Hand-over note, after the visit to an inspection and site security contractor

They want a folding industrial quadcopter of the 700 mm class (motor to motor across the diagonal) to look at roofs, masts and fences, and to search at night. It works outdoors all year in sun, dust and rain and sends live video. They and their partners would take 500 a year.

What they ask for:
- Payload 2.4 kg. Ready to fly, with battery and without payload, it should weigh 3,590 g.
- 0.9 h in the air with a 1 kg camera.
- IP54.
- Folded, it must fit a case bay of 350 x 310 x 200 mm. Things that come off may travel in the case's lid.
- One person sets it up, with one hex key at most. The battery is changed without tools.
- It must survive a level landing at 1.5 m/s with full payload.

What it must fit:
- Their battery, which they already charge in racks: 6S, 22.2 V, 22 Ah, 1.9 kg, 80 wide x 211 long x 63.5 mm high. Its power connector is in the front end. A sprung catch under the rear end stands out 5.2 mm, and a finger lifts it.
- Their cameras: four M3 on a 20 mm square, 12 V at 2 A. The camera's top plate is 40 mm square and 10 mm deep; below that it spreads to 120 mm across, and the whole hangs 190 mm down. It must clear the ground when the aircraft stands.

Price: they compare us with an airframe with motors at €1,400, without battery, autopilot, radio, navigation and camera. We should come in under that, tooling included over three years.

# The design

**What the brief asks in newtons**

1. **Size the loads for 6.5 kg.** The battery takes 1.9 of the 3.59 kg, which leaves 1.69 kg for everything else. I don't expect to hold that at this price (decision 4), so loads are worked at 4.1 kg plus 2.4 kg of payload. Hover then asks 6.5 x 9.81 / 4 = 15.9 N of each rotor. A hard landing brings ½ x 6.5 x 1.5² = 7.3 J.

**Air time inside a 700 mm diagonal**

2. **18 inch propellers, driven directly.** The motors stand 495 mm apart along each side, so 457 mm propellers leave 38 mm between tips. 20 inch ones (508 mm) would overlap. The battery holds 22.2 x 22 = 488 Wh, and I reckon on 533 W with a 1 kg camera, so 0.92 h. Hover power rises as the diameter falls: 16 inch would need about 600 W and give 0.81 h.
   - The motor is a flat outrunner of 340 rpm/V, which gives 0.028 N m/A. Hover at 6.5 kg needs about 0.36 N m. The motor gives 0.45 at 16 A for good, and 0.7 at 25 A for 31 N of peak thrust.
   - Four rotors lift 124 N against a weight of 64 N, 1.9 times.
   - Two 5 x 13 x 4 bearings carry each shaft. A screwed retainer under the lower one takes the lift, and a wave spring preloads both.

**Four long arms in a 200 mm bay**

3. **Arms fold along the body, on tilted hinges.** Folding straight down would hang the motors 219 mm below the arms' plane, and the bay is 200 high. Folding all four flat would make front and rear arms collide beside the body. With the hinge pins 20° off upright, the front arms pass upward and the rear arms downward. It packs to 315 x 276 x 178 mm without propellers, legs, antennas and mast.
   - A union nut (the collar) screws on the fixed half and draws the swinging half's shoulder in, so that the joint has no play. 2.5 N m by hand gives about 600 N (0.16 x 26 mm x 600 N). A locking pin with 0.05 mm of play across the 25 mm joint would let the motor wander 0.4 mm.
   - The arm tube is carbon, 20 x 18 mm. Thrust puts only 20 MPa in it (31 N x 176 mm on a section modulus of 270 mm³), so stiffness sets it and not strength. It bends by at most 0.14 mm.

**A frame around the battery**

4. **Two aluminium plates, four posts and two side braces make a closed box.** The battery slides in between the plates from the tail. Slung below, it would push the camera down and make the legs 64 mm longer.
   - The plates are 7075, 1.21 mm above and 1.52 mm below, 70 mm apart. An arm's thrust puts 31 N x 270 mm = 8.4 N m into its post, which the plates take as a pair of 120 N forces.
   - Thin carbon laminate for frame and shell would save perhaps 0.2 kg, by estimate. The €1,400 aim has decided against it so far: the plates are laser cut and the shells are moulded in ASA. This is one reason why the mass target is missed.

5. **The shell is a weather cover, not part of the frame.** It is ASA, which stands sunlight, 1.3 mm thick, in two halves that meet at the arms' plane. The upper half laps 1.8 mm over a lip of the lower one and sheds rain without a gasket. Lid, door, arms, mast and antennas have seals. The floor and the motor pods drain downward.

**A hard landing**

6. **One milled 7075 bracket carries both legs and is their spring.** Stiff legs that stopped the aircraft in 4 mm would see 1.8 kN each. With this bracket I estimate 510 N a leg, over about 14 mm. Its 18 x 7.2 mm middle then bears 510 N x 107 mm = 55 N m, or about 350 MPa of 503. The legs plug into sockets and are held by union nuts, so they come off by hand.

**A steady camera**

7. **The payload plate hangs on four rubber buffers of 25 N/mm.** 2.4 kg then bounce at 32 Hz, and about a third of the rotors' shake at 67 Hz passes. A 1 kg camera would bounce on them at 50 Hz, so near its hover at 59 Hz that the shake more than doubles; a second set of four, of 10 N/mm, brings it down to 32 Hz too. Each aircraft leaves with the set for its camera fitted and the other in the box. Changing them is a workshop job, with the upper plate off, since their upper screws go in from inside the frame. Should the buyer want both cameras on one aircraft, which I have yet to ask, those screws must be made reachable from below. After 3.1 mm, at about 12 g on top of its weight, the plate lands on two bump stops that hang from the frame, and which also catch it if a buffer tears. The camera's face is 218 mm above the ground.

**Current through a folding joint**

8. **Each arm's leads run inside, through an 11.6 mm bore beside the hinge pin.** They share a braided sleeve, fold over a round of 6 mm radius and draw 22 mm from a slack loop; a silicone cord pulls the slack back. A plug in the tube lets a motor pod be changed as a unit. The speed controller sits under its motor, so only a supply pair and a signal pair pass the hinge. The arms have no fuses: a quadcopter with one dead motor falls anyway. Radio and payload each have a fuse.

9. **The compass stands on a mast**, away from the supply leads. A tooth sets its heading each time the mast is fitted.

**Making, at 500 a year**
- Moulded: shells, lid, door and belly in ASA; the pods' lenses in PC; latch and skid tees in filled nylon. Thermoforming would not give the seam's lip and the bosses.
- Laser cut: both plates, the payload plate and the bulkhead, which is also bent.
- Die cast: the motor mount, 2,000 a year, with ring, deck and tube clamp in one piece; seats are then milled.
- Turned or milled: hinges, collars, posts, braces, leg and mast fittings, motor base and bell. One post serves all four corners, turned over on every second arm.
- Etched and placed: the power, gauge and speed controller boards.
- Bought: stators and magnets, propellers, bearings, tubes, autopilot, radio, navigation receiver, antennas, connectors, buffers.

**Assembly and service**
1. Build the motors, then the pods, then each arm with its post.
2. Fit battery guides, bulkhead, braces and arms to the lower plate.
3. Add the lower shell with radio and leg bracket, then payload plate and leg sockets.
4. Build the upper plate with power board, autopilot and mast foot; screw it on and plug the leads in. Close the belly.
5. Fit the upper shell, join the antenna plugs through its opening, and close the lid.
6. Fit antennas, mast, legs, battery and door. Balance each propeller on a stand, and test the motors' directions before the propellers go on.

**Check against the brief**
- 700 mm class: met, 700 mm.
- Payload 2.4 kg: met on paper, with thrust 1.9 times the weight.
- Ready to fly at 3,590 g: **missed**, about 4.1 kg. The carbon laminate of decision 4 must come in after all, for 0.2 kg, and a weight list has to find the other 0.3 in everything but the battery, motors included, since the milled and cast parts weigh only about 0.7 kg together, by estimate. Both push against the €1,400, so they must be costed first.
- 0.9 h with 1 kg: to be tested, and likely **missed**. 533 W gives 0.92 h only by emptying the battery; with a tenth held back it is 0.82 h. The whole 0.5 kg of that weight cut should bring it back: 533 x (4.6 / 5.1)^1.5 = 457 W, or 0.96 h with the same tenth held back. That is 7% to spare on an estimated power, so the lighter aircraft must still prove it in flight.
- IP54: to be tested. The radio with its plugs and fan, and the payload's socket, sit outside the seals, in the open belly, so they must first be replaced by rated ones or enclosed.
- All year outdoors: heat and cold not shown. From the buyer's temperature range I must work out the battery's capacity and the speed controllers' heat.
- Live video: drawn, with a radio and two antennas. The range needed is still to be agreed, then tested.
- Search at night: not shown. The lamps planned in the pods only make the aircraft visible, so a thermal or low-light camera, or a searchlight, must be agreed with the buyer, within 2.4 kg and 24 W.
- Case bay: met, 315 x 276 x 178 mm. The propellers must come off; left on, they make it 694 mm long. Off, each is 457 mm long, and I need the lid's inside size to know that it takes them.
- One key: met. The propellers' eight M3 screws need it, and so do the camera's four, since it must travel apart. The camera's own screws might ask for a second key, so sets of four with the same 2 mm socket come in the box, 8, 12 and 16 mm long, for a plate of up to 10 mm. Setting up alone has still to be tried.
- Battery: met in size. It slides in with 0.3 mm of play a side and 0.5 mm in height, and is changed without tools, by a quarter-turn latch and its own catch. The connector's type and its exact place in the front end aren't in the brief, so the socket must be checked against one of their packs.
- Landing at 1.5 m/s: to be tested. If the feet grip instead of sliding, the load is nearer 880 N a leg, and the glass fibre skids see about 525 MPa of 900, by estimate. A landing on the skids' ends is harder on the side braces, up to about 355 MPa of 503.
- Camera: screw pattern and 12 V, 2 A supply met. Room at rest: met, 218 mm high and 135 mm wide at the legs. The deep end of the belly clears the camera's wide part by only 5 mm, so whether it touches when the camera rocks on its buffers is to be tested.
- Price: not costed. Parts, assembly and tooling, spread over 1,500 aircraft, must be added up before release. The shared post serves it, and so do laser-cut plates and moulded shells, but the carbon would replace those two.
- Weak spot: I estimate that the frame racks at 56 Hz, and hover runs from 53 to 67 Hz. Once lightened, it would hover with a 1 kg camera right on that: 67 x √(4.6 / 6.5) = 56 Hz. So the frame must be made stiffer, to rack well above 67 Hz, and what that adds belongs in the weight list. The propellers are balanced before they go on, and the new frame must be shaken on a bench before release.

The model that follows is still the 4.1 kg one, with aluminium plates, ASA shells and the 25 N/mm buffers, and without the stiffer frame; I have yet to draw the lighter parts. I won't release it before they are in, because the air time hangs on them too.

design.py (build123d, millimetres) builds the pieces and their assembly, and ends with product, the parts list, where each made piece names the folder of its shop programs. Its other words: bodies: what moves as one, the first standing still; joins: how the copies of a body hold; joints: a tree, each at 0 in the pose drawn; after: joints that move first; holds_by: the pair that keeps a setting, or hand, or load; lifted: off the floor for this move; stops: copies that meet at the end of a range; couples: gears, screws, belts and cables; followers: pushed along until they touch; cables: drawn only; order: each copy with the way it comes from, and how far; show: about six seconds of the product at work; comes_out: pulls right out; yearly: how many are made in a year; spec: the ratings, loads, sizes and flows of such a product; turn: leaves its place by turning; drives: what moves each axis; tools: tool points with their payload; balances: it walks, flies, swims or balances. Part 1 of 4:

FILE: design.py
"""Industrial quadcopter, 700 mm class, with folding arms and a 6S 22 Ah battery. The nose points to +y, the battery door to -y."""
import functools
import math

from build123d import *


# ---- Layout. Arms count 1 front right, 2 front left, 3 rear left, 4 rear right.
MOTOR_R = 350
ARM_Z = 295
HEADINGS = (45, 135, 225, 315)
PROP_ANGLES = (-51, 59, -19, 33)
HINGE_R = 131  # the hinge under each collar
FOLD = 135  # the arms stow along the body
# Without propellers, legs, antennas and mast it packs to 315 x 276 x 178
FOLD_TILT = 20  # front arms fold upward, rear arms downward
CLOCKS = (180 - FOLD_TILT, FOLD_TILT, 180 + FOLD_TILT, -FOLD_TILT)
TRACK = 312
LEG_TILT = 20.5
LEG_LENGTH = 264

# ---- Shell
WALL = 1.3
DRAFT = 1.5
EDGE_R = 6
RIB_R = 0.6  # where ribs and rims meet the wall
HALF_W, END_W = 63.5, 33.5
NOSE_Y, TAIL_Y = 137, -127
FRONT_CORNER_Y, REAR_CORNER_Y = 93, -90
FLOOR_Z, FLOOR_W, FLOOR_FRONT_Y, FLOOR_REAR_Y = 247, 50, 95, -104
CHIN_ANGLE, TAIL_ANGLE = 21, 32
CROWN_R, CROWN_Y, CROWN_Z = 232, 3, 147  # the roof is a dome between two sloping shoulders
CREASE_X, SHOULDER_ANGLE = 33, 36
STUB_START, STUB_END, STUB_D, STUB_TAPER, BLEND_R = 55, 115.5, 29.2, 6, 11
SEAM, LAP_H = 0.2, 2  # the upper shell laps over a lip of the lower one, and sheds the rain
LIP, LAP_PLAY = (0.55, 0.75), 0.25  # how deep under the skin the lip's foot and tip lie; it alone locates the upper shell
HEM, HEM_H = (-0.35, -0.1), 3.4  # the upper shell's rim stands so far proud, to keep its thickness over the lip
LID_W, LID_Y, LID_R, LEDGE = 88, (-58, 75), 8, 6
GASKET_T, GASKET_GAP, LID_STOP_D = 2, 1.5, 5.6  # squeezed by a quarter when the lid lies on its four stops
LID_SCREW_X, LID_SCREW_ANGLES = 38, (16, -13)
LID_EAR_D, LID_INSERT = 10, (4, 5.5, 4.3)  # the insert's diameter, length and depth of thread
ANTENNA_X, ANTENNA_D, ANTENNA_L = 52, 11, 176
JACK_PAD, JACK_FLATS, JACK_RIB_Z = (2 * WALL, 30), 9.5, (363, 335)  # the pad's thickness and length; two ribs brace it to the side wall, and keep the jack from turning
JACK_RIB_Y, JACK_SEAT_R = 5.6, 0.35  # each rib from the jack's axis; the round beside its hexagon
DOOR_W, DOOR_TOP, DOOR_DRAFT = 94.6, 338.3, 0.7
DOOR_LEAN = 3  # the opening narrows from the seam up and down; the shells' moulds shut along its sides
DOOR_GAP, DOOR_RIM, DOOR_SEAL_T, DOOR_RIB_X, DOOR_RIB_Y, DOOR_RIB_Z = 1, 3, 1.5, 14, -120, 322  # the seal is squeezed by a third in the gap
DOOR_PIN_Z, DOOR_PIN_D, DOOR_KNUCKLE_R, DOOR_KNUCKLE_W, DOOR_LUG_W = 245.5, 2.5, 3, 24, 5.5
DOOR_PIN_SEAT, DOOR_SWING, DOOR_PAD = 2.55, 140, (26, 18, 13)
LATCH_Z, LATCH_Y = 332, -126.5  # the latch turns on a pad of the door
CATCH_Y, CATCH_Z, CATCH_W = (-122.9, -120.9), 335.9, 32
WAVE_SPRING = (5.4, 7)  # bore and outside of the one behind the latch, and of those on the motors' bearings
LATCH_TURN, DETENT, LATCH_WASHER = 90, (1.2, 0.3), (*WAVE_SPRING, 1.4)  # the detent's width and depth; the spring as fitted
CAM_R, CAM_TIP, CAM_T, CAM_RAMP, CAM_TAIL = 3.7, 8.5, 2.6, 1.5, (2.4, 6.5)
GAUGE_Z, GAUGE_X, BUTTON_X = 272, (6, -2, -10, -18), 17
WELLS = [(x, y) for x in (-34.5, 34.5) for y in (-38, 38)]
SHELL_POST_H, WELL_HOLE = 30, 3.7
CABLE_SLOT, CABLE_SLOT_Y, DRAIN_D, SEAM_RIBS_Y = (40, 14), -25, 5, (-28, 28)
LEG_GROMMET_X, LEG_GROMMET_W, LEG_GROMMET_Z = 55.5, 26, (256.5, 271)
LEG_WINDOW_X, LEG_WINDOW_Z, LEG_WINDOW_R = 49, 267, 3  # 4 clear of the bracket, which rises by 2 in the hardest landing
MAST_Y, MAST_Z, MAST_TOP_Z = -100, 354, 441
BELLY_W, BELLY_DRAFT, BELLY_FLOOR_Z, TRAY_FLOOR_Z = 76, 5, 213, 227
BELLY_SIDE = [(-98, FLOOR_Z), (-95, BELLY_FLOOR_Z), (-34, BELLY_FLOOR_Z), (-16, TRAY_FLOOR_Z), (68, TRAY_FLOOR_Z), (84, FLOOR_Z)]
BELLY_SCREWS = [(x, y) for x in (-25.5, 25.5) for y in (-86, 59)]

# ---- Centre frame
# Two plates, four posts and two side braces make a closed box.
UPPER_T, LOWER_T, BAY_H = 1.21, 1.52, 70
LOWER_Z, UPPER_Z = ARM_Z - BAY_H / 2, ARM_Z + BAY_H / 2  # the plates' inner faces
DECK_Z, BELOW_Z = UPPER_Z + UPPER_T, LOWER_Z - LOWER_T
WELL_Z = DECK_Z + SHELL_POST_H
# The plates' outlines and windows are given by their right halves. The windows leave a cross from post to post.
PLATE_REAR, PLATE_FRONT = [(58, -68), (58, -55)], [(58, 55), (58, 68), (18, 114)]
UPPER_HALF = [(12, -111), *PLATE_REAR, (50, -40), (40, -33), (40, 33), (50, 40), *PLATE_FRONT]
SILL_Y = (-110, -104)  # the battery's catch drops in ahead of this bar of the lower plate
LOWER_HALF = [(36, SILL_Y[0]), (36, -88), *PLATE_REAR, (54.5, -44), (54.5, 44), *PLATE_FRONT]
UPPER_WINDOWS = [[(0, 7), (13, 23), (13, 54)], [(0, -7), (13, -23), (13, -53)], [(33, 62), (26, 94), (15, 104)], [(10, -89), (26, -82), (34, -64)]]
LOWER_WINDOWS = [[(30, SILL_Y[1]), (30, -93), (17.5, -90), (26, -66)], [(30, -58), (30, -45), (0, -10)], [(0, 12), (19, 35), (19, 55)], [(19, 64), (30, 68), (30, 90), (15, 104)]]
UPPER_SIDE_WINDOW = [(8, 0), (35, -31), (35, 31)]
LOWER_SIDE_WINDOW = [(14, 0), (32, -9), (44, -38), (51, -39), (51, -11), (42.5, -11), (42.5, 11), (51, 11), (51, 39), (44, 38), (32, 10)]  # it lets the leg bracket's seat tilt
POST_R, POST_T, POST_SIDE, POST_W, POST_RING, POST_PAD = 80, 13, 7, 6, 27, 15
POST_DOWEL_PITCH, DOWEL, DOWEL_SUNK = 8, (2, 6), 4  # two dowels in each end of a post set its arm's heading
BRACE_X, BRACE_T, BRACE_L, BRACE_BAR, BRACE_BOSS, BRACE_FOOT, BRACE_TAP = 42.4, 2.3, 95, 3, (7, 7.5), (9.5, 19, 2.5), 5.7
BRACE_ROOT_Y, BRACE_ROOT_R, BRACE_NECK = 11, 12, 12  # the struts deepen toward the seat, where a landing on the skids' ends bends them
BRACE_SCREWS = [(x, y) for x in (46, -46) for y in (-44, 44)]
BATTERY = (80, 211, 63.5)
BATTERY_FRONT_Y, BATTERY_TRAVEL, BATTERY_LEAD = 95, 235, (6, 3)
BOLT, BOLT_DEPTH, BOLT_PLAY, BOLT_LIFT = (30, 24, 2.5), 5.2, 1, 2.8  # the pack's own sprung catch; its play covers 0.8 of scatter, and the contacts wipe further
GUIDE_L, GUIDE_T, GUIDE_IN, GUIDE_SIDE, GUIDE_OUT, GUIDE_H, GUIDE_RAMP = 176, 3, 30, 40.3, 42, 8, 30
GUIDE_SCREW_X, GUIDE_SCREW_Y, GUIDE_SINK_D, GUIDE_SUNK = 35, (-76, 76), 7.72, 0.5  # the heads lie under the sliding face
SOCKET_FLANGE, SOCKET_PITCH, SOCKET_BODY, SOCKET_FLOAT = 5, 31, (22, 11), 0.8  # the contacts float, so the guides alone carry the pack
BULKHEAD_T, BULKHEAD_W, BULKHEAD_LIP, BULKHEAD_Y = 1.21, 47, 14, BATTERY_FRONT_Y + SOCKET_FLANGE
BULKHEAD_FLANGE, BULKHEAD_WINDOW, BULKHEAD_WINDOW_Z = (10, 60), (27, 15), 18.5
BULKHEAD_SCREWS = [(x, BULKHEAD_Y + 8.5) for x in (-13, 13)]
POWER_BOARD, POWER_BOARD_Y, POWER_BOARD_Z, BOARD_T = (54, 80), -9, DECK_Z + 5, 1.6
POWER_HOLES = [(x, y) for x in (-22.5, 22.5) for y in (-35.5, 35.5)]
ARM_PLUG_Y, PLUG_PITCH, MAIN_PITCH, ARM_SIDES = 14, 5, 10.9, [(1, 1), (-1, 1), (-1, -1), (1, -1)]
ARM_PIN_X, MAIN_PIN_Y = 18, 25.5
TRAY_DAMPERS, TRAY_DAMPER_H, TRAY_T = [(x, y) for x in (-19, 19) for y in (-57, 47)], 20, 1.5
BALL_D, BALL_WALL, BALL_STEM, BALL_BORE, BALL_HOLE, BALL_BARB = 14, 0.8, 8, 3, 4.8, 0.8  # hollow, 0.3 N/mm each: the autopilot floats at 27 Hz, and feels a quarter of the rotors' shake
AUTOPILOT, AUTOPILOT_Y = (44, 84, 16), -5
RADIO, RADIO_Y = (38, 54, 18), -64
RADIO_SCREWS = [(x, RADIO_Y + y) for x in (-15, 15) for y in (-14, 22)]
FAN, FAN_BORE, FAN_PITCH, FAN_PLUG_Y = (25, 10), 22.6, 20, RADIO_Y - 22
FAN_SCREWS = [(side * FAN_PITCH / 2, RADIO_Y + side * FAN_PITCH / 2) for side in (-1, 1)]
# 2.4 kg rock at 8 to 9 Hz on the four dampers, and bounce at 32. Beyond 12 g the plate lands on two buffers, which hang from the frame, and also catch it if a damper tears.
PAYLOAD_Y, PAYLOAD_T, PAYLOAD_PITCH, PAYLOAD_DAMPER_H = 16, 1.9, (52, 60), 15
PAYLOAD_Z, PAYLOAD_ARM_W, PAYLOAD_HUB, PAYLOAD_PLAY = FLOOR_Z - PAYLOAD_DAMPER_H - PAYLOAD_T, 10, (24, 28, 14), 2.5
STOP_PITCH, STOP_POST, STOP_HOLE, STOP_LOBE, BUFFER = 47, (5, 20), 9, 15, (13, 5)
CAMERA_HOLES = [(x, y) for x in (-10, 10) for y in (-10, 10)]  # four M3 on the 20 mm square of small gimbals
CAMERA_POST_H, PAYLOAD_SOCKET, PAYLOAD_SOCKET_Y = 12, (16, 8), -9  # the gimbal's face stands 4 below the buffers, and its socket behind it
M3_CLEAR, CLINCH_HOLE = 3.2, 4.2

# Turned outlines are lists of (diameter, z).
# ---- Arm hinge, along z from the parting of its halves, the pin toward +x
ARM_TUBE_D, ARM_TUBE_L, TUBE_WALL, TUBE_SEAT = 20, 160, 1, 15
SPIGOT_D, NECK_D, ROOT_BORE, HINGE_D, HINGE_BORE, COLLAR_THREAD, FINE_PITCH = 22, 23, 20, 24.8, 11.6, 26, 1  # the hinge's bore passes an XT30 plug
PIN_X, PIN_D, EAR_R, TONGUE_W, FORK_W, EAR_OUT, FORK_LEAD = 8.2, 3, 4, 4.8, 6.4, 6, 0.6
# The leads run in a sleeve, and fold over the round of the tongue, at three diameters or more; the bore lies off centre, tangent to that round.
TONGUE_R, LEAD_SLEEVE_D = 6, 6.6
BORE_X = PIN_X - TONGUE_R - HINGE_BORE / 2
BUNDLE_X, ANCHOR_D = PIN_X - TONGUE_R - LEAD_SLEEVE_D / 2, 17.5
PIN_PRESS, PIN_SLIP = 0.02, 0.03  # holes for m6 pins are reamed so much under, or over
FRICTION_WASHER = (3.1, 7.5, 1)  # one stuck on each side of the tongue, squeezed 20%: some 1.1 N m against the 0.47 N m of a stowed arm carried on its side
FORK_DEPTH, STOP_X, STOP_Z, STEP_DEPTH, STEP_X, STEP_R = 9.35, 11.6, -11, 9, 2, 2.4
SPIGOT_Z = POST_R - HINGE_R
# The collar is a union nut: it screws on the root, and its lip draws the knuckle's shoulder in, with 600 N at 2.5 N m. An O-ring under the lip keeps it from working loose.
ROOT_THREAD_Z, SHOULDER_Z, LOCK_RING, LOCK_GROOVE_Z = (-13, -4.6), 10.5, (20, 1.5), (11.8, 13.8)
ARM_SEAL, ARM_SEAL_Z = (NECK_D, 29), (-19, -16)  # sponge, squeezed by a third in the shell's shoulder
ROOT_END, ROOT_FLOOR, ROOT_GROMMET_Z = SPIGOT_Z - POST_T / 2, -4.5, (-28, -20)
ROOT_OUTSIDE = [(SPIGOT_D - 0.64, ROOT_END), (SPIGOT_D - 0.04, ROOT_END + 0.3), *[(d, ROOT_END + POST_T) for d in (SPIGOT_D - 0.04, NECK_D)], (NECK_D, -16),
                (COLLAR_THREAD, -16), (COLLAR_THREAD, -15), (24.6, -15), (24.6, ROOT_THREAD_Z[0]), *[(COLLAR_THREAD, z) for z in ROOT_THREAD_Z], (HINGE_D, -4), (HINGE_D, EAR_R)]
ROOT_INSIDE = [(ROOT_BORE, ROOT_END), (ROOT_BORE, ROOT_FLOOR), (0, ROOT_FLOOR), (0, EAR_R)]
KNUCKLE_OUTSIDE = [(HINGE_D, -TONGUE_R), (HINGE_D, SHOULDER_Z), (22.4, SHOULDER_Z), (22.4, LOCK_GROOVE_Z[0]), *[(LOCK_RING[0] + 0.1, z) for z in LOCK_GROOVE_Z], (22.4, LOCK_GROOVE_Z[1]), (22.4, 42.6), (21.6, 43)]
KNUCKLE_INSIDE = [(0, -TONGUE_R), (0, SHOULDER_Z), (ANCHOR_D, SHOULDER_Z), (ANCHOR_D, TUBE_SEAT), (ARM_TUBE_D + 0.1, TUBE_SEAT), (ARM_TUBE_D + 0.1, 42.7), (ARM_TUBE_D + 0.7, 43)]
COLLAR_OUTSIDE = [(28.7, -12.8), (29.5, -12.4), (29.5, 12), (28.6, 13.8), (25.5, 15)]
COLLAR_INSIDE = [(26.6, -12.8), (COLLAR_THREAD, -12.5), (COLLAR_THREAD, -5.5), (26.2, -5.5), (26.2, -3.5), (24.92, -3.5), (24.92, SHOULDER_Z), (23.1, SHOULDER_Z), (22.5, SHOULDER_Z + 0.6), (22.5, 15)]
ARM_PIN_Z = 30  # a pin through the knuckle's sleeve clocks the tube, which has a hole for each of the four arms
FLUTE_D, FLUTE_DEPTH, COLLAR_FLUTES, COLLAR_FLUTE_END = 4.8, 0.5, 14, 5.5
COLLAR_TRAVEL = 28.5  # there it has left the hinge

# ---- Motor pod, about the rotor's axis, z from the arm's axis, the arm toward -x
POD_D, POD_BORE, POD_Z = 60, 56.6, (-3, 11)
POD_DECK_Z, POD_SEAT_Z, POD_POCKET_R, POD_SPOKE, POD_SKIN = (3.2, 5.5), 5, (17, 27.4), 3, 1.2  # the deck roofs the speed controller
POD_VENTS, POD_VENT, POD_DRAIN_W = range(-135, 180, 45), (10, 2.5), 3  # two of the ring's vents reach down to the deck, and drain it
POD_BOSS_Y, ESC_Z, ESC_D = 20.5, -1.5, 52
ESC_SUPPLY_PAD, ESC_SIGNAL_X, PHASE_R, PHASE_ANGLES, LEAD_PAD_HOLE = (-18, 4.2), -14.2, 22, (-15, 0, 15), 2
SLEEVE_D, SLEEVE_X, NECK_X = 22.6, -74, -32.5
SLEEVE_SEAT_X = HINGE_R + TUBE_SEAT + ARM_TUBE_L - MOTOR_R
LUG_X, LUG_Z, LUG_R, LUG_W, LUG_ROOT = -69, -14.5, 3.6, 4.7, (9, -6.5)  # the lugs run into the sleeve at a tangent, so that they stretch its wall and don't bend it
SAW_D, SAW_W, SAW_X, SAW_Z = 32, 1, -64, -24.5
POD_PIN_X, POD_PIN_Z = -48, -13  # a pin in a notch of the tube's end keeps the rotor's axis upright
PHASE_GROMMET = (2, 4.4, 3)
LEAD_HOLE_D, LEAD_HOLE_X, LEAD_HOLE_Z, COWL_WALL = 8, -25, 2.4, 1.4  # a cowl on the deck roofs the hole
POD_SEAT_D, POD_CENTRE_D = 31.05, 11.5
MOTOR_PCD, PROP_PITCH, PROP_PILOT = 25, 12, 4.1  # standard faces: four M3 on 25 below, two M3 at 12 and a 4 mm pilot above
BEARING = (5, 13, 4)
BEARING_Z = (5, 17.6)
BASE_OUTSIDE = [(30.4, 5), (31, 5.3), (31, 9), (19, 9), (19, 12.5), (16.96, 12.5), (16.96, 22.2), (16.16, 22.6)]
BASE_SCALLOP = (15.875, 17.6)  # diameter, and distance from the axis, of four cuts between the screws
BASE_INSIDE = [(13.6, 5), (13, 5.3), (13, 21.6), (11.5, 21.6), (11.5, 22.6)]
SPACER_OUTSIDE = [(12.55, 0), (12.95, 0.2), (12.95, 8.4), (12.55, 8.6)]
SPACER_INSIDE = [(11, 0), (11, 8.6)]
STATOR_D, STATOR_Z, SLOTS, POLES, COIL_END = 53, (12.5, 20.5), 24, 28, 2.2
FLUX_OUTSIDE = [(59.6, 12.2), (60, 12.4), (60, 21.5)]
FLUX_BORE = 57
FLUX_INSIDE = [(FLUX_BORE, 12.2), (FLUX_BORE, 21.5)]
PROP_SEAT_Z, BELL_ROOF_Z, BELL_SKIRT_D, BELL_HUB_D, BELL_HUB_Z = 29, 23.8, 55, 7, 22.8
BELL_OUTSIDE = [(FLUX_BORE - 0.04, 20.6), (FLUX_BORE - 0.04, 21.5), (60, 21.5), (60, 24.4), (58.8, 25), (20, 25), (20, 28.7), (19.4, PROP_SEAT_Z)]
BELL_INSIDE = [(4.97, 20.6), (4.97, 27.5), (7.2, 27.5), (7.2, PROP_SEAT_Z)]
VENTS, VENT_W, VENT_TOP = 10, 9.5, 23.3
# The journal is 5 g5, and slides into both inner rings by hand: the unbalance turns with it, so they don't creep, and the wave spring can move them. Only the bell's seat is pressed.
JOURNAL_D, SHAFT_SEAT_D = 4.99, 5
SHAFT_OUTSIDE = [(4.4, 5), (JOURNAL_D, 5.3), (JOURNAL_D, BELL_HUB_Z), (SHAFT_SEAT_D, BELL_HUB_Z), (SHAFT_SEAT_D, 27.5), (7, 27.5), (7, 28.9), (3.97, 28.9), (3.97, 34.1), (3.2, 34.5)]
SHAFT_TAP = 6
RETAINER_OUTSIDE, RETAINER_INSIDE = [(6.8, 3.5), (7.4, 3.8), (7.4, 5)], [(2.7, 3.5), (2.7, 5)]
PROP_HUB_D, PROP_HUB_T = 20, 4
DISC_OUTSIDE, DISC_INSIDE = [(21, 0), (21, 0.7), (18.5, 1.5)], [(PROP_PILOT, 0), (PROP_PILOT, 1.5)]
BLADE_EDGE = 0.4
BLADE = [  # 18 x 6.1 inch: radius, leading edge ahead of the axis, chord, height of the leading edge, slope, thickness
    (4, 8.5, 17, 2, 0, 3.6), (16, 9.2, 18.4, 2.1, 0.02, 3.9), (29, 9.8, 20.6, 2.6, 0.12, 3.9), (43, 11.5, 30, 3.4, 0.26, 3.2), (58, 14, 41, 4, 0.31, 2.7), (76, 15, 45, 4.3, 0.3, 2.4),
    (98, 14.8, 43, 4.4, 0.25, 2.2), (122, 13.8, 38.5, 4.4, 0.2, 2.1), (146, 12.4, 33.5, 4.4, 0.17, 1.9), (170, 10.6, 28, 4.4, 0.15, 1.6), (191, 8.6, 23, 4.4, 0.13, 1.4),
    (207, 6.6, 18.5, 4.4, 0.12, 1.3), (218, 4.6, 14.5, 4.6, 0.11, 1.2), (224.5, 2.6, 10.5, 5.4, 0.11, 1.1), (228.5, 0, 5.5, 7, 0.1, 1.1)]
LENS_OUTSIDE = [(56.4, -1.7), (56.5, -3.1), (58.6, -3.1), (56.6, -8.5), (53.6, -11.3), (48, -12.8), (0, -14.3)]
LENS_WALL = 1.2

# ---- Leg, along z from the skid's axis, outward toward +x
STRUT_D, SKID_D, SKID_WALL, SKID_L, FOOT_D, FOOT_L, FOOT_END = 14, 10, 1.5, 248, 20, 52, 4
TEE_D, TEE_H, TEE_SEAT, TEE_CROSS_D, TEE_CROSS_L = 17.4, 36, 11, 13.8, 22
TEE_EAR_X, TEE_EAR_Z, TEE_EAR_R, TEE_EAR_W, TEE_SLIT, TEE_SLIT_Z = 10.2, 31.5, 3.3, 10, 1.2, 17
# If the feet grip, the glass skids take the blow: 880 N, and 525 MPa of their 900.
BRACKET_W, SPRING_T, SPRING_X, HEEL_T, HEEL_X, SEAT_END, PAD_Z = 18, 7.2, 34, 9.2, 42, 56.2, (-4, 5.5)
BRACKET_SCREWS = [(x, y) for x in (48.5, -48.5) for y in (-6, 6)]
LEG_THREAD, LEG_SCREW_D, LEG_DOWEL_X, LEG_DOWEL_SUNK, LEG_KEY_Z, SOCKET_FLOOR = 18, 6, 7, 3, -17, -8
SOCKET_OUTSIDE = [(16.8, -28), (LEG_THREAD, -27.4), (LEG_THREAD, -20), (16.6, -20), (16.6, -18), (18, -18), (18, PAD_Z[0] - 0.3), (17.4, PAD_Z[0])]
SOCKET_INSIDE = [(12.8, -28), (12, -27.6), (12, SOCKET_FLOOR), (6.4, SOCKET_FLOOR), (6.4, PAD_Z[0])]
PLUG_OUTSIDE = [(11.1, -56), (11.9, -55.6), (11.9, -30), (16.6, -30), (16.6, -28), (11.94, -28), (11.94, -15), (10.94, -14.5)]
PLUG_INSIDE = [(9, -56), (9, -36)]  # solid where the strut ends
NUT_OUTSIDE = [(16.4, -41), (17.5, -39.6), (17.5, -39.2), (16.8, -39.2), (16.8, -35), (21.2, -35), (22, -34.6), (22, -19.5), (19.6, -17.5)]
NUT_INSIDE = [(14.2, -41), (14.2, -30), (18.2, -30), (18.2, -28), (LEG_THREAD, -28), (LEG_THREAD, -19.4), (18.3, -19.25), (18.3, -17.5)]  # its mouth clears the socket's shank
NUT_FLUTES, NUT_TRAVEL, LEG_TRAVEL = 10, 28, 25
RING_OUTSIDE = [(17, -44), (20, -42.5), (20.4, -35)]
RING_INSIDE = [(14.2, -44), (14.2, -41.1), (17.6, -41.1), (17.6, -39.1), (16.86, -39.1), (16.86, -35)]  # snaps over the nut's barb

# ---- Mast, z from its seat in the shell. It comes off for packing: a union nut clamps its ferrule on the foot, and its lead parts at a plug
MAST_D, MAST_L, MAST_SEAT, MAST_BORE = 8, 83, 0, 6  # the bore passes a JST SH plug
MAST_THREAD, MAST_PITCH, MAST_JOINT_Z, MAST_TRAVEL, MAST_NUT_TRAVEL = 11, 0.75, 16, 22, 24
# The foot is screwed to the upper plate, which sets the compass's heading and takes a knock on the mast; it passes the shell in a grommet, and the lead leaves it by a slot.
MAST_FOOT_Z, MAST_FLANGE, MAST_SCREW_X, MAST_SOCKET_Z, MAST_SLOT_W, MAST_SLOT_Z = DECK_Z - MAST_Z, (21, 3.5), 8, -9, 5.4, (-15.5, -12.5)
MAST_GROMMET, MAST_KEY = (10.5, 14, 18, 1.5, 2), (3, 2)  # the grommet's bore, hole, rim, groove and lip; the width and length of the ferrule's tooth
FOOT_OUTSIDE = [(MAST_FLANGE[0], MAST_FOOT_Z), *[(d, MAST_FOOT_Z + MAST_FLANGE[1]) for d in (MAST_FLANGE[0], MAST_THREAD)], (MAST_THREAD, MAST_JOINT_Z - 0.5), (MAST_THREAD - 1, MAST_JOINT_Z)]
FOOT_INSIDE = [(MAST_BORE, MAST_FOOT_Z), (MAST_BORE, MAST_SOCKET_Z), (8.1, MAST_SOCKET_Z), (8.1, MAST_JOINT_Z - 0.3), (8.7, MAST_JOINT_Z)]
FERRULE_OUTSIDE, FERRULE_INSIDE = ([(d, MAST_JOINT_Z - MAST_KEY[1]), (d, 23)] for d in (10, 8.1))
MAST_NUT_THREAD_Z = (9, MAST_JOINT_Z)
MAST_NUT_OUTSIDE = [(12.4, 4), (13, 4.3), (13, 28.4), (11.8, 29), (9.6, 29), (9.6, 32.7), (9, 33)]
MAST_NUT_INSIDE = [(11.3, 4), (11.3, 8.85), *[(MAST_THREAD, z) for z in MAST_NUT_THREAD_Z], (11.2, MAST_JOINT_Z), (11.2, 18), (10.2, 18), (10.2, 23), (8.2, 23), (8.2, 33)]
CUFF_OUTSIDE, CUFF_INSIDE = [(12.4, 29), (12, 35), (10.4, 37)], [(9.52, 29), (9.52, 33.2), (8.1, 33.2), (8.1, 37)]
HEAD_OUTSIDE = [(9.6, 70), (10.2, 70.3), (10.2, 80), (16, 85), (32.4, 85), (33, 85.3), (33, 87)]
HEAD_INSIDE = [(8.1, 70), (8.1, MAST_SEAT + MAST_L), (MAST_BORE, MAST_SEAT + MAST_L), (MAST_BORE, 87)]
PUCK_D, PUCK_H, PUCK_NECK, PUCK_PCD = 68, 17, 7, 22
PUCK_ANGLES, PUCK_PLUG = (90, 200, 340), (5, 2.8, 4.5)  # the puck fits one way only; head and ferrule are bonded in a jig, by these holes and the tooth

BASE = (Align.CENTER, Align.CENTER, Align.MIN)
HANG = (Align.CENTER, Align.CENTER, Align.MAX)


def tan(angle):
    return math.tan(math.radians(angle))


def mirrored(half):
    return [*half, *[(-x, y) for x, y in half[::-1] if x]]


def outline(points, plane=Plane.XY, inset=0, corner=0):
    with BuildSketch(plane) as sketch:
        Polygon(*points, align=None)
        if inset:
            offset(amount=-inset, kind=Kind.INTERSECTION)
        if corner:
            fillet(sketch.vertices(), corner)
    return sketch.sketch


def section(outside, inside=None):
    """Half the section of a turned piece, to revolve about z."""
    inside = inside or [(0, outside[0][1]), (0, outside[-1][1])]
    return outline([(d / 2, z) for d, z in [*outside, *inside[::-1]]], Plane.XZ)


def block(xs, ys, zs):
    return Solid.make_box(xs[1] - xs[0], ys[1] - ys[0], zs[1] - zs[0], Plane((xs[0], ys[0], zs[0])))


def peg(at, d, zs, taper=0):
    """An upright cylinder of diameter d at zs[0], which widens by its taper toward zs[1]."""
    plane, h = Plane((*at, zs[0]), z_dir=(0, 0, zs[1] - zs[0])), abs(zs[1] - zs[0])
    return Solid.make_cone(d / 2, d / 2 + h * tan(taper), h, plane) if taper else Solid.make_cylinder(d / 2, h, plane)


def on_shoulder(x, angle):
    """A place on the roof's sloping shoulder, z outward."""
    radius = CROWN_R - (abs(x) - CREASE_X) * tan(SHOULDER_ANGLE)
    return Pos(0, CROWN_Y, CROWN_Z) * Rot(-angle, 0, 0) * Pos(x, 0, radius) * Rot(0, math.copysign(SHOULDER_ANGLE, x), 0)


# ---- Places
FLIP = Rot(180, 0, 0)
ARMS = [Pos(0, 0, ARM_Z) * Rot(0, 0, heading) for heading in HEADINGS]
POSTS = [arm * Pos(POST_R, 0, 0) * Rot(180 * (k % 2), 0, 0) for k, arm in enumerate(ARMS)]
HINGES = [arm * Pos(HINGE_R, 0, 0) * Rot(clock, 0, 0) * Plane.YZ.location for arm, clock in zip(ARMS, CLOCKS)]
STUB_MOUTHS = [arm * Pos(STUB_END, 0, 0) for arm in ARMS]
PODS = [arm * Pos(MOTOR_R, 0, 0) for arm in ARMS]
ROTORS = [pod * Rot(0, 0, angle - heading) for pod, angle, heading in zip(PODS, PROP_ANGLES, HEADINGS)]
SIDES = [Rot(0, 0, 0), Rot(0, 0, 180)]
LEGS = [side * Pos(TRACK / 2, 0, FOOT_D / 2) * Rot(0, -LEG_TILT, 0) for side in SIDES]
HIPS = [leg * Pos(0, 0, LEG_LENGTH) for leg in LEGS]
POST_FEET = [(post * Pos(0, POST_SIDE, 0)).position for post in POSTS]
POST_DOWELS = [tuple((post * Pos(x * POST_DOWEL_PITCH / 2, POST_SIDE, 0)).position)[:2] for post in POSTS for x in (-1, 1)]
LID_SCREWS = [on_shoulder(x, angle) for x in (-LID_SCREW_X, LID_SCREW_X) for angle in LID_SCREW_ANGLES]
ANTENNAS = [on_shoulder(x, 0) for x in (ANTENNA_X, -ANTENNA_X)]
NOSE = Pos(0, NOSE_Y, ARM_Z) * Rot(-90 - DRAFT, 0, 0) * Pos(0, ARM_Z - GAUGE_Z, 0)
LATCH = Pos(0, LATCH_Y, LATCH_Z) * Rot(90, 0, 0)
MAST = Pos(0, MAST_Y, MAST_Z)
PAYLOAD_DAMPERS = [(x * PAYLOAD_PITCH[0] / 2, PAYLOAD_Y + y * PAYLOAD_PITCH[1] / 2) for x in (-1, 1) for y in (-1, 1)]
PAYLOAD_STOPS = [(x * STOP_PITCH / 2, PAYLOAD_Y) for x in (-1, 1)]
FLOOR_BOSSES = BELLY_SCREWS + PAYLOAD_DAMPERS + PAYLOAD_STOPS
MAST_SCREWS = [(x, MAST_Y) for x in (-MAST_SCREW_X, MAST_SCREW_X)]
CAMERA_POSTS = [(x, PAYLOAD_Y + y) for x, y in CAMERA_HOLES]
GUIDE_SCREWS = [(x, y) for x in (-GUIDE_SCREW_X, GUIDE_SCREW_X) for y in GUIDE_SCREW_Y]
PHASES = [Rot(0, 0, angle) * Pos(PHASE_R, 0) for angle in PHASE_ANGLES]
PUCK_HOLES = [Rot(0, 0, angle) * Pos(PUCK_PCD / 2, 0) for angle in PUCK_ANGLES]
BOARD_POSTS = [(x, POWER_BOARD_Y + y) for x, y in POWER_HOLES]


# ---- Shell; two mouldings meet at the arms' plane
@functools.cache
def body_core(side):
    """The faceted body above (1) or below (-1) the arms, sharp, one edge radius inside the skin."""
    plan = mirrored([(END_W, TAIL_Y), (HALF_W, REAR_CORNER_Y), (HALF_W, FRONT_CORNER_Y), (END_W, NOSE_Y)])
    start = ARM_Z - side * 40
    with BuildPart() as core:
        extrude(outline(plan, Plane.XY.offset(start), EDGE_R - 40 * tan(DRAFT)), 140, dir=(0, 0, side))
        draft(core.faces().filter_by(Axis.Z, reverse=True), Plane((0, 0, start), z_dir=(0, 0, side)), DRAFT)
        if side > 0:
            hem = CROWN_R - (90 - CREASE_X) * tan(SHOULDER_ANGLE)
            with BuildSketch(Plane((0, CROWN_Y, CROWN_Z))):
                with BuildLine():
                    Polyline((CREASE_X, CROWN_R), (90, hem), (90, 50), (-90, 50), (-90, hem), (-CREASE_X, CROWN_R))
                    ThreePointArc((CREASE_X, CROWN_R), (0, math.hypot(CREASE_X, CROWN_R)), (-CREASE_X, CROWN_R))
                make_face()
                offset(amount=-EDGE_R, kind=Kind.INTERSECTION)
            revolve(axis=Axis((0, CROWN_Y, CROWN_Z), (1, 0, 0)), revolution_arc=180, mode=Mode.INTERSECT)
        else:
            keel = [(FLOOR_REAR_Y - 50, 360), (FLOOR_REAR_Y - 50, FLOOR_Z + 50 * tan(TAIL_ANGLE)), (FLOOR_REAR_Y, FLOOR_Z),
                    (FLOOR_FRONT_Y, FLOOR_Z), (FLOOR_FRONT_Y + 60, FLOOR_Z + 60 * tan(CHIN_ANGLE)), (FLOOR_FRONT_Y + 60, 360)]
            extrude(outline(keel, Plane.YZ, EDGE_R), 90, both=True, mode=Mode.INTERSECT)
            bilge = mirrored([(FLOOR_W - 10, FLOOR_Z - 10), (FLOOR_W + 30, FLOOR_Z + 30), (FLOOR_W + 30, 360)])
            extrude(outline(bilge, Plane.XZ, EDGE_R), 160, both=True, mode=Mode.INTERSECT)
    return core.part


@functools.cache
def body(side, depth):
    """The rounded body, so deep under the skin."""
    with BuildPart() as rounded:
        add(body_core(side))
        offset(amount=EDGE_R - depth, kind=Kind.ARC)
    return rounded.part


@functools.cache
def hull(side, depth):
    """Half the body with the four shoulders that the arms leave by."""
    over = max(depth, 0)
    with BuildPart() as half:
        add(body(side, depth))
        with Locations([arm * Rot(0, 90, 0) * Pos(0, 0, STUB_START) * Rot(0, 0, 90 - 90 * side) for arm in ARMS]):
            Cone(STUB_D / 2 - depth + (STUB_END - STUB_START) * tan(STUB_TAPER), STUB_D / 2 - depth - over * tan(STUB_TAPER), STUB_END - STUB_START + over, align=BASE)
        roots = [e for e in half.edges() if e.geom_type not in (GeomType.LINE, GeomType.CIRCLE) and abs(e.center().Z - ARM_Z) < 22]
        fillet(roots, BLEND_R + depth)
        split(bisect_by=Plane.XY.offset(ARM_Z - side * over), keep=Keep.TOP if side > 0 else Keep.BOTTOM)
    return half.part


def seam_plan(side, depth):
    """The body's plan at the seam, so deep under the skin."""
    return (hull(side, depth) & block((-200, 200), (-200, 200), (ARM_Z - 50, ARM_Z) if side < 0 else (ARM_Z, ARM_Z + 50))).faces().sort_by(Axis.Z)[0 if side > 0 else -1]


def lap(side, depths, zs):
    """A tapered plug of the body's plan, for the seam's lip, hem and rebate."""
    with BuildPart() as plug:
        loft([Pos(0, 0, z) * seam_plan(side, depth) for depth, z in zip(depths, zs)], ruled=True)
    return plug.part


def seam_rebate():
    return lap(1, [depth - LAP_PLAY for depth in LIP], (0, LAP_H + 2 * SEAM))


def lid_prism(inset):
    corners = mirrored([(LID_W / 2, LID_Y[0]), (LID_W / 2, LID_Y[1])])
    with BuildPart() as prism:
        extrude(outline(corners, Plane.XY.offset(DOOR_TOP), inset, LID_R - inset), 60, dir=(0, 0, 1))
    return prism.part


def lid_pegs(d, depth):
    """Upright pegs through the lid screws' axes, so deep under the skin."""
    spots = [(screw * Pos(0, 0, -depth)).position for screw in LID_SCREWS]
    return [peg((p.X, p.Y), d, (p.Z - 10, p.Z + 10), 1) for p in spots]


def lid_ears(d):
    return lid_pegs(d, WALL + GASKET_GAP + 2)


def door_prism(inset=0, bottom=FLOOR_Z - 1, start=0, taper=0):
    """The door's opening, widest where the shells meet; it starts so far behind the hinge, and narrows toward the tail by its taper."""
    side = [(DOOR_W / 2 - inset - abs(z - ARM_Z) * tan(DOOR_LEAN), z) for z in (bottom, ARM_Z, DOOR_TOP - inset)]
    with BuildPart() as prism:
        extrude(outline(mirrored(side), Plane.XZ.offset(start - FLOOR_REAR_Y)), 70, dir=(0, -1, 0))
        if taper:
            draft(prism.faces().filter_by(Axis.Y, reverse=True), Plane((0, (FLOOR_REAR_Y + TAIL_Y) / 2, 0), z_dir=(0, -1, 0)), taper)
    return prism.part


@functools.cache
def upper_room():
    """What the upper shell encloses: ledge, wells, mast seat and the antennas' pads and ribs stand into it."""
    with BuildPart() as room:
        add(hull(1, WALL))
        add(lid_prism(-WALL) - body(1, 2 * WALL + GASKET_GAP), mode=Mode.SUBTRACT)
        add([ear - Pos(0, 0, -1.2) * body_core(1) for ear in lid_ears(LID_EAR_D)] + [peg(at, 9.6, (WELL_Z, WELL_Z + 30), 2) for at in WELLS] + [peg((0, MAST_Y), 22, (MAST_Z - WALL, MAST_Z + 20), 2)], mode=Mode.SUBTRACT)
        add(peg((0, MAST_Y), 18.6, (MAST_Z - WALL, MAST_Z - 10), 2))
        add([jack * block((-9.5, 9.5), (-JACK_PAD[1] / 2, JACK_PAD[1] / 2), (-JACK_PAD[0], 0)) for jack in ANTENNAS], mode=Mode.SUBTRACT)
        add(jack_ribs(), mode=Mode.SUBTRACT)
        roots = [e for e in room.edges(Select.NEW) if e.length > 3]
        seats = [e for e in roots if abs(e.center().Y - CROWN_Y) < JACK_RIB_Y and abs(e.center().X) < ANTENNA_X + 1]
        fillet([e for e in roots if e not in seats], RIB_R)
        fillet(seats, JACK_SEAT_R)
    return room.part


def upper_recesses():
    """The lid's rebate, the wells over the frame's posts, and the mast's seat."""
    wells = [peg(at, 6.6, (WELL_Z + WALL, WELL_Z + 30), 2) for at in WELLS]
    return [lid_prism(0) - body(1, WALL + GASKET_GAP), *wells, peg((0, MAST_Y), 19, (MAST_Z, MAST_Z + 20), 2)]


def catch_rib():
    """The door shuts on this rib, and the latch turns behind it."""
    with BuildPart() as rib:
        extrude(outline([(CATCH_Y[0], CATCH_Z), (CATCH_Y[1], CATCH_Z), (CATCH_Y[1], CATCH_Z + 2.8), (CATCH_Y[1] + 0.3, CATCH_Z + 12), (CATCH_Y[0] - 0.2, CATCH_Z + 12)], Plane.YZ), CATCH_W / 2, both=True)
        add(body(1, WALL / 2), mode=Mode.INTERSECT)
    return rib.part


def jack_ribs():
    """A pair at each antenna, from the lid's ledge to the side wall; the jack's hexagon lies between them."""
    top, foot = JACK_RIB_Z
    with BuildPart() as rib:
        extrude(outline([(LID_W / 2 + 0.5, top), (HALF_W, foot), (HALF_W, top + 10), (LID_W / 2 + 0.5, top + 10)], Plane.XZ), 2, both=True)
        extrude(outline(mirrored([(0.4, foot), (0.75, top + 10)]), Plane.YZ), 70, mode=Mode.INTERSECT)
    return [(Pos(0, CROWN_Y + y, 0) * side * rib.part) & body(1, WALL / 2) for side in SIDES for y in (-JACK_RIB_Y, JACK_RIB_Y)]


MAST_HOLE, SMA_HOLE, LAMP_HOLE, BUTTON_HOLE = MAST_GROMMET[1], 6.5, 3.1, 8.1


def make_upper_shell(drilled=True):
    with BuildPart() as shell:
        add([hull(1, 0), lap(1, HEM, (0, HEM_H))])
        add(peg((0, MAST_Y), 20.8, (MAST_Z, MAST_Z - 5.5), 8))
        add(upper_recesses(), mode=Mode.SUBTRACT)
        add(upper_room(), mode=Mode.SUBTRACT)
        add(seam_rebate(), mode=Mode.SUBTRACT)
        split(bisect_by=Plane.XY.offset(ARM_Z + SEAM))  # it stands on the frame's posts, and its rim hangs free
        add([lid_opening(), door_prism()], mode=Mode.SUBTRACT)
        add(catch_rib())
        if drilled:
            add([peg(at, WELL_HOLE, (WELL_Z - 1, WELL_Z + 3)) for at in WELLS] + [peg((0, MAST_Y), MAST_HOLE, (MAST_Z - 3, MAST_Z + 1))], mode=Mode.SUBTRACT)
            seats = [screw * peg((0, 0), LID_INSERT[0], (0, -9)) for screw in LID_SCREWS]
            add(seats + [jack * peg((0, 0), SMA_HOLE, (3, -4)) for jack in ANTENNAS], mode=Mode.SUBTRACT)  # for 1/4-36 SMA bulkheads
    return shell.part


def lid_opening():
    return lid_prism(LEDGE).cut(*lid_ears(LID_EAR_D - 0.4), *[peg(at, 9.4, (WELL_Z - 1, WELL_Z + 30), 2) for at in WELLS])


def make_lid(drilled=True):
    with BuildPart() as lid:
        add(body(1, 0) & lid_prism(SEAM))
        add(body(1, WALL), mode=Mode.SUBTRACT)
        add([(stop & body(1, WALL / 2)) - body(1, WALL + GASKET_GAP) for stop in lid_pegs(LID_STOP_D, WALL + GASKET_GAP / 2)])
        if drilled:
            with Locations(LID_SCREWS):
                Cylinder(M3_CLEAR / 2, 8, mode=Mode.SUBTRACT)
    return lid.part


def make_lid_gasket():
    """A sponge strip round the lid's edge, outside its stops; squeezing it asks some 40 N of the four screws."""
    with BuildPart() as gasket:
        add(body(1, WALL) & lid_prism(0.7))
        add([body(1, WALL + GASKET_T), lid_prism(3.7)], mode=Mode.SUBTRACT)
    return gasket.part


def leg_windows():
    with BuildPart() as window:
        with BuildSketch(Plane.YZ.offset(LEG_WINDOW_X)) as arch:
            Polygon(*mirrored([(BRACKET_W / 2 + 0.8, FLOOR_Z - 1), (BRACKET_W / 2 + 0.5, LEG_WINDOW_Z)]), align=None)
            fillet(arch.vertices().group_by(Axis.Y)[-1], LEG_WINDOW_R)
        extrude(amount=30)
    return [side * window.part for side in SIDES]


def make_leg_grommet():  # closes the lower shell's window over and beside the leg's bracket; a slit under the bracket drains
    over_pad = [pad_point(x, PAD_Z[1] - 0.6) for x in (12, -10)]
    with BuildPart() as grommet:
        add(body(-1, WALL / 2) & block((LEG_GROMMET_X, 70), (-LEG_GROMMET_W / 2, LEG_GROMMET_W / 2), LEG_GROMMET_Z))
        extrude(outline([*over_pad, *[(x, FLOOR_Z) for x, z in over_pad[::-1]]], Plane.XZ), BRACKET_W / 2 - 0.8, both=True, mode=Mode.SUBTRACT)
    return grommet.part


FLOOR_LEADS = [(15, 0, 1.8), (-15, 0, 1.8), (5, -4, 3), (-5, -3, 2), (0, 4, 3.6)]  # place and diameter of each lead or pair


def make_floor_grommet():  # closes the cable slot; each lead is pressed in by a knife slit, which isn't drawn
    with BuildPart() as grommet:
        with BuildSketch():
            RectangleRounded(CABLE_SLOT[0] + 1, CABLE_SLOT[1] + 1, 3.5)
            for x, y, d in FLOOR_LEADS:
                with Locations((x, y)):
                    Circle(d / 2, mode=Mode.SUBTRACT)
        extrude(amount=2.5)
    return grommet.part


def seam_rib():
    """Runs up the lower shell's side; its ramp leads the upper shell over the lip."""
    inside, foot, lip, tip = HALF_W - WALL, LOWER_Z - 2, ARM_Z + LAP_H, ARM_Z + 6
    with BuildPart() as rib:
        extrude(outline([(inside - 3.3, foot), (inside - 2.3, tip), (inside - 1.5, tip), (inside - 0.3, lip), (inside + 0.2, lip), (inside - 0.5, foot + 2)], Plane.XZ), 2, both=True)
        extrude(outline(mirrored([(0.9, foot), (0.5, tip)]), Plane.YZ), 70, mode=Mode.INTERSECT)
    return rib.part

def make_lower_shell(drilled=True):
    lug = [(FLOOR_REAR_Y, DOOR_PIN_Z - DOOR_KNUCKLE_R), (FLOOR_REAR_Y + 3, DOOR_PIN_Z - 2), (FLOOR_REAR_Y + 5, FLOOR_Z + WALL), (FLOOR_REAR_Y, FLOOR_Z + WALL)]
    with BuildPart() as shell:
        add(hull(-1, 0))
        add(hull(-1, WALL), mode=Mode.SUBTRACT)
        add(lap(-1, LIP, (0, LAP_H)) - extrude(seam_plan(-1, WALL), LAP_H, dir=(0, 0, 1), mode=Mode.PRIVATE))
        add(door_prism(), mode=Mode.SUBTRACT)
        add(block((-DOOR_KNUCKLE_W / 2, DOOR_KNUCKLE_W / 2), (TAIL_Y, FLOOR_REAR_Y + DOOR_KNUCKLE_R + 0.4), (FLOOR_Z - 1, FLOOR_Z + 4)), mode=Mode.SUBTRACT)
        for x in (DOOR_KNUCKLE_W / 2, -DOOR_KNUCKLE_W / 2 - DOOR_LUG_W):
            with BuildSketch(Plane.YZ.offset(x)):
                Polygon(*lug, align=None)
                with Locations((FLOOR_REAR_Y, DOOR_PIN_Z)):
                    Circle(DOOR_KNUCKLE_R)
            extrude(amount=DOOR_LUG_W)
        add(leg_windows(), mode=Mode.SUBTRACT)
        add([side * Pos(0, y, 0) * seam_rib() for side in SIDES for y in SEAM_RIBS_Y])
        add([peg(at, 6.4, (BELOW_Z, FLOOR_Z + 1), 1) for at in FLOOR_BOSSES])  # the payload hangs from the frame, through these bosses
        add([peg(at, 3.3, (BELOW_Z + 0.1, FLOOR_Z - 1), 0.5) for at in FLOOR_BOSSES], mode=Mode.SUBTRACT)
        with BuildSketch(Plane.XY.offset(FLOOR_Z - 1)):
            with Locations(RADIO_SCREWS):
                Circle(M3_CLEAR / 2)
            with Locations((0, CABLE_SLOT_Y)):
                RectangleRounded(*CABLE_SLOT, 3)
        extrude(amount=4, mode=Mode.SUBTRACT)
        if drilled:
            with Locations(Pos(0, FLOOR_REAR_Y, DOOR_PIN_Z) * Rot(0, 90, 0)):
                Cylinder(DOOR_PIN_SEAT / 2, 40, mode=Mode.SUBTRACT)
            with Locations([NOSE * Pos(x, 0, 0) for x in GAUGE_X]):
                Cylinder(LAMP_HOLE / 2, 6, mode=Mode.SUBTRACT)
            with Locations(NOSE * Pos(BUTTON_X, 0, 0)):
                Cylinder(BUTTON_HOLE / 2, 6, mode=Mode.SUBTRACT)
            add(peg((0, 0), DRAIN_D, (FLOOR_Z - 1, FLOOR_Z + 3)), mode=Mode.SUBTRACT)
    return shell.part


def tail_skin(depth, prism):
    """The body's tail within a prism, so deep under the skin."""
    halves = [body(side, depth) & block((-99, 99), (-199, 0), sorted((ARM_Z, ARM_Z + side * 99))) & prism for side in (1, -1)]
    return halves[0] + halves[1]


def door_ribs():
    """Two run up from the hinge, one across under the latch."""
    tip, root = (0.5, DOOR_RIB_Y), (0.6, TAIL_Y)
    with BuildPart() as ribs:
        for x in (-DOOR_RIB_X, DOOR_RIB_X):
            extrude(outline([(x + dx, y) for dx, y in mirrored([root, tip])], Plane.XY.offset(FLOOR_Z)), DOOR_RIB_Z - FLOOR_Z, dir=(0, 0, 1))
        extrude(outline([(y, DOOR_RIB_Z + dz) for dz, y in mirrored([root, tip])], Plane.YZ), DOOR_W / 2, both=True)
        fillet(ribs.edges(Select.NEW).filter_by(lambda e: e.length > 3), RIB_R)
        add(tail_skin(WALL / 2, door_prism(DOOR_GAP + 0.6)), mode=Mode.INTERSECT)
    return ribs.part


def door_room():
    """The hollow behind the door's skin, within its rim."""
    with BuildPart() as room:
        add(tail_skin(WALL, door_prism(DOOR_GAP + WALL, start=-1, taper=DOOR_DRAFT)))
        rim = room.faces().filter_by(lambda f: abs(f.normal_at().Y) < 0.1)
        fillet([e for e in rim.edges() if e.center().Y < FLOOR_REAR_Y + 0.5 and abs(e.center().Z - ARM_Z) > 1], RIB_R)
    return room.part


def detent_ridge(length):
    width, depth = DETENT
    with BuildPart() as ridge:
        extrude(outline([(-width / 2, 0), (0, -depth), (width / 2, 0)], Plane.YZ), length / 2, both=True)
    return ridge.part


LATCH_REACH = CATCH_Y[1] - LATCH_Y + DETENT[1]  # to the cam's face; it leaves the knob room to lift out of its detent


def make_door(drilled=True):
    half = DOOR_KNUCKLE_W / 2 - SEAM
    web = [(0, 0), (0, DOOR_KNUCKLE_R), (-5, 5.6), (-DOOR_KNUCKLE_R, 0)]
    with BuildPart() as door:
        add(tail_skin(0, door_prism(DOOR_GAP, start=SEAM, taper=-DOOR_DRAFT)))
        add([door_room(), tail_skin(DOOR_RIM, door_prism(-1, start=-1))], mode=Mode.SUBTRACT)
        add(door_ribs())
        fillet(door.edges(Select.NEW), RIB_R)
        add(block((-half - DOOR_LUG_W - 2 * SEAM, half + DOOR_LUG_W + 2 * SEAM), (FLOOR_REAR_Y - DOOR_KNUCKLE_R - 0.4, 0), (FLOOR_Z - 1, FLOOR_Z + 6)), mode=Mode.SUBTRACT)
        with BuildSketch(Plane.YZ.shift_origin((0, FLOOR_REAR_Y, DOOR_PIN_Z))):
            Circle(DOOR_KNUCKLE_R)
            Polygon(*web, align=None)
        extrude(amount=half, both=True)
        with Locations(LATCH):
            Cylinder(5.1, 1.2, align=HANG)
        add(LATCH * block((-2, 2), (3, DOOR_TOP - DOOR_GAP - LATCH_Z - 0.5), (LATCH_Y - CATCH_Y[0] + 0.4, -1)))
        with BuildSketch(Plane(LATCH).offset(LATCH_WASHER[2] - LATCH_REACH)):
            Circle(CAM_R)
            with Locations((-CAM_TAIL[0] / 2 - 0.1, -1)):
                Rectangle(2, CAM_R, align=(Align.MAX, Align.MAX))  # a web to the stop lug
        extrude(amount=LATCH_REACH - LATCH_WASHER[2] - 1, taper=-0.6)
        with BuildSketch(Plane(LATCH).offset(-LATCH_REACH - CAM_T + 1)):
            with Locations((-CAM_TAIL[0] / 2 - 0.02, -CAM_R - 0.02)):
                Rectangle(5, 2.8, align=(Align.MAX, Align.MAX))  # the cam's tail meets this lug when shut, its finger when open
        extrude(amount=LATCH_REACH + CAM_T - 2, taper=-0.6)
        add(LATCH * peg((0, 0), 5.18, (1, -9), 0.6), mode=Mode.SUBTRACT)
        add([LATCH * Rot(0, 0, angle) * detent_ridge(10.4) for angle in (0, LATCH_TURN)], mode=Mode.SUBTRACT)
        if drilled:
            with Locations(Pos(0, FLOOR_REAR_Y, DOOR_PIN_Z) * Rot(0, 90, 0)):
                Cylinder(DOOR_PIN_D / 2 + 0.05, 40, mode=Mode.SUBTRACT)
    return door.part


def make_door_seal():
    """Stuck round the door's rim, up both sides and over the top; the gap at the hinge drains."""
    with BuildPart() as seal:
        add(tail_skin(0.1, door_prism(DOOR_GAP - DOOR_SEAL_T, start=1, taper=-DOOR_DRAFT)))
        add([tail_skin(DOOR_RIM - 0.1, door_prism(-1, start=-1)), door_prism(DOOR_GAP, start=-1, taper=-DOOR_DRAFT)], mode=Mode.SUBTRACT)
    return seal.part


def make_door_pad():  # soft open-cell foam, 30 kPa at most when squeezed 28%: 14 N keep the pack from rattling on its catch
    with BuildPart() as pad:
        with BuildSketch():
            RectangleRounded(*DOOR_PAD[:2], 3)
        extrude(amount=DOOR_PAD[2])
    return pad.part


def make_latch_knob():
    """Quarter-turn knob; z = 0 is the door's pad. A wave spring behind the door pulls its ridge into the pad's notches, shut and open."""
    with BuildPart() as knob:
        with BuildSketch() as face:
            Polygon(*mirrored([(5.5, -5), (9, 2), (9, 9), (6, 12)]), align=None)
            fillet(face.vertices(), 3)
        extrude(amount=2)
        with BuildSketch(Plane.XY.offset(2)):
            with Locations((0, 3.5)):
                SlotOverall(14, 2.6, rotation=90)
        extrude(amount=3.5, taper=3)
        add(detent_ridge(10))
        add(peg((0, 0), 5, (0, -LATCH_REACH - 1.5)))
        add(block((1.9, 3), (-3, 3), (-9, -LATCH_REACH)), mode=Mode.SUBTRACT)  # the flat drives the cam
        add(peg((0, 0), 1.7, (-9, -1)), mode=Mode.SUBTRACT)
    return knob.part


def make_latch_cam():
    face = Plane.XY.offset(-LATCH_REACH)
    with BuildPart() as cam:
        with BuildSketch(face):
            with Locations((0, (CAM_TIP - CAM_R) / 2)):
                SlotOverall(CAM_TIP + CAM_R, 2 * CAM_R, rotation=90)
            Rectangle(*CAM_TAIL, align=(Align.CENTER, Align.MAX))
        extrude(amount=-CAM_T)
        ramp = extrude(outline([(-0.5, -LATCH_REACH), (CAM_R, -LATCH_REACH - CAM_RAMP), (CAM_R, -LATCH_REACH)], Plane.XZ), CAM_TIP, dir=(0, 1, 0), mode=Mode.PRIVATE)
        add(ramp - peg((0, 0), 2 * CAM_R - 0.2, (0, -20)), mode=Mode.SUBTRACT)  # it draws the door in against seal and pad
        with BuildSketch(face):
            Circle(2.55)
            with Locations((2.95, 0)):
                Rectangle(2, 6, mode=Mode.SUBTRACT)
        extrude(amount=-1.5, mode=Mode.SUBTRACT)
        Cylinder(1.2, 20, mode=Mode.SUBTRACT)
    return cam.part


@functools.cache
def belly_body(depth):
    (y0, top), (y1, z1), *middle, (y4, z4), (y5, _) = BELLY_SIDE
    side = [(y0 - (y1 - y0) * 9 / (top - z1), top + 9), (y1, z1), *middle, (y4, z4), (y5 + (y5 - y4) * 9 / (top - z4), top + 9)]
    front = mirrored([(BELLY_W / 2 - 50 * tan(BELLY_DRAFT), top - 50), (BELLY_W / 2 + 20 * tan(BELLY_DRAFT), top + 20)])
    with BuildPart() as tub:
        extrude(outline(side, Plane.YZ, depth), 60, both=True)
        extrude(outline(front, Plane.XZ, depth), 120, both=True, mode=Mode.INTERSECT)
        fillet([e for e in tub.edges() if e.center().Z < top], 2.8 - depth)
        split(bisect_by=Plane.XY.offset(top + depth), keep=Keep.BOTTOM)
    return tub.part


@functools.cache
def belly_room():
    with BuildPart() as room:
        add(belly_body(WALL))
        add([peg(at, 9.2, (FLOOR_Z, FLOOR_Z - 40), 1) for at in BELLY_SCREWS], mode=Mode.SUBTRACT)
    return room.part


def belly_recess():
    """The shallow panel in the tray's sloping front."""
    (y0, z0), (y1, z1) = BELLY_SIDE[-2:]
    with BuildPart() as recess:
        with BuildSketch(Plane((0, (y0 + y1) / 2, (z0 + z1) / 2), x_dir=(1, 0, 0), z_dir=(0, z1 - z0, y0 - y1))):
            RectangleRounded(60, 15, 3)
        extrude(amount=-0.5, taper=55)
    return recess.part


def make_belly():
    """Covers the radio and the payload's dampers; no lead is fast to it."""
    with BuildPart() as belly:
        add(belly_body(0))
        add(belly_room(), mode=Mode.SUBTRACT)
        add(belly_recess(), mode=Mode.SUBTRACT)
        add([peg(at, 6.4, (FLOOR_Z - WALL, FLOOR_Z - 40), 1) for at in BELLY_SCREWS], mode=Mode.SUBTRACT)
        add([peg(at, M3_CLEAR, (FLOOR_Z - 3, FLOOR_Z + 1)) for at in BELLY_SCREWS], mode=Mode.SUBTRACT)
        with BuildSketch(Plane.XY.offset(BELLY_FLOOR_Z)):
            with Locations((0, PAYLOAD_Y)):
                rim = PAYLOAD_ARM_W / 2 + PAYLOAD_PLAY
                RectangleRounded(*[pitch + 2 * rim for pitch in PAYLOAD_PITCH], rim)  # the payload's plate swings free in it
        extrude(amount=TRAY_FLOOR_Z + 3 - BELLY_FLOOR_Z, mode=Mode.SUBTRACT)
        with BuildSketch(Plane.XY.offset(BELLY_FLOOR_Z - 1)):
            with Locations((0, RADIO_Y)), GridLocations(0, 7, 1, 6):
                SlotOverall(32, 2.5)  # the fan's inlet; its air leaves round the payload
        extrude(amount=4, mode=Mode.SUBTRACT)
    return belly.part


def plate_holes(upper):
    """(diameter, places) of a centre plate."""
    screws = [(p.X, p.Y) for p in POST_FEET] + BULKHEAD_SCREWS + BRACE_SCREWS
    if upper:
        return [(M3_CLEAR, screws + WELLS + MAST_SCREWS), (CLINCH_HOLE, GUIDE_SCREWS + BOARD_POSTS), (BALL_HOLE, TRAY_DAMPERS)]
    return [(M3_CLEAR, screws + BRACKET_SCREWS + PAYLOAD_DAMPERS + PAYLOAD_STOPS), (CLINCH_HOLE, GUIDE_SCREWS + BELLY_SCREWS)]


PLATE_R, WINDOW_R = 5, 4


def make_plate(upper, reamed):
    with BuildPart() as plate:
        with BuildSketch():
            add(outline(mirrored(UPPER_HALF if upper else LOWER_HALF), corner=PLATE_R))
            for half in UPPER_WINDOWS if upper else LOWER_WINDOWS:
                add(outline(mirrored(half), corner=WINDOW_R), mode=Mode.SUBTRACT)
            window = outline(UPPER_SIDE_WINDOW if upper else LOWER_SIDE_WINDOW, corner=WINDOW_R - 1)
            add([window, window.mirror(Plane.YZ)], mode=Mode.SUBTRACT)
            for d, places in plate_holes(upper):
                with Locations(places):
                    Circle(d / 2, mode=Mode.SUBTRACT)
            if reamed:
                with Locations(POST_DOWELS):
                    Circle((DOWEL[0] + PIN_SLIP) / 2, mode=Mode.SUBTRACT)
        extrude(amount=UPPER_T if upper else LOWER_T)
    return plate.part


def make_upper_plate(reamed=True):
    return make_plate(True, reamed)


def make_lower_plate(reamed=True):
    return make_plate(False, reamed)
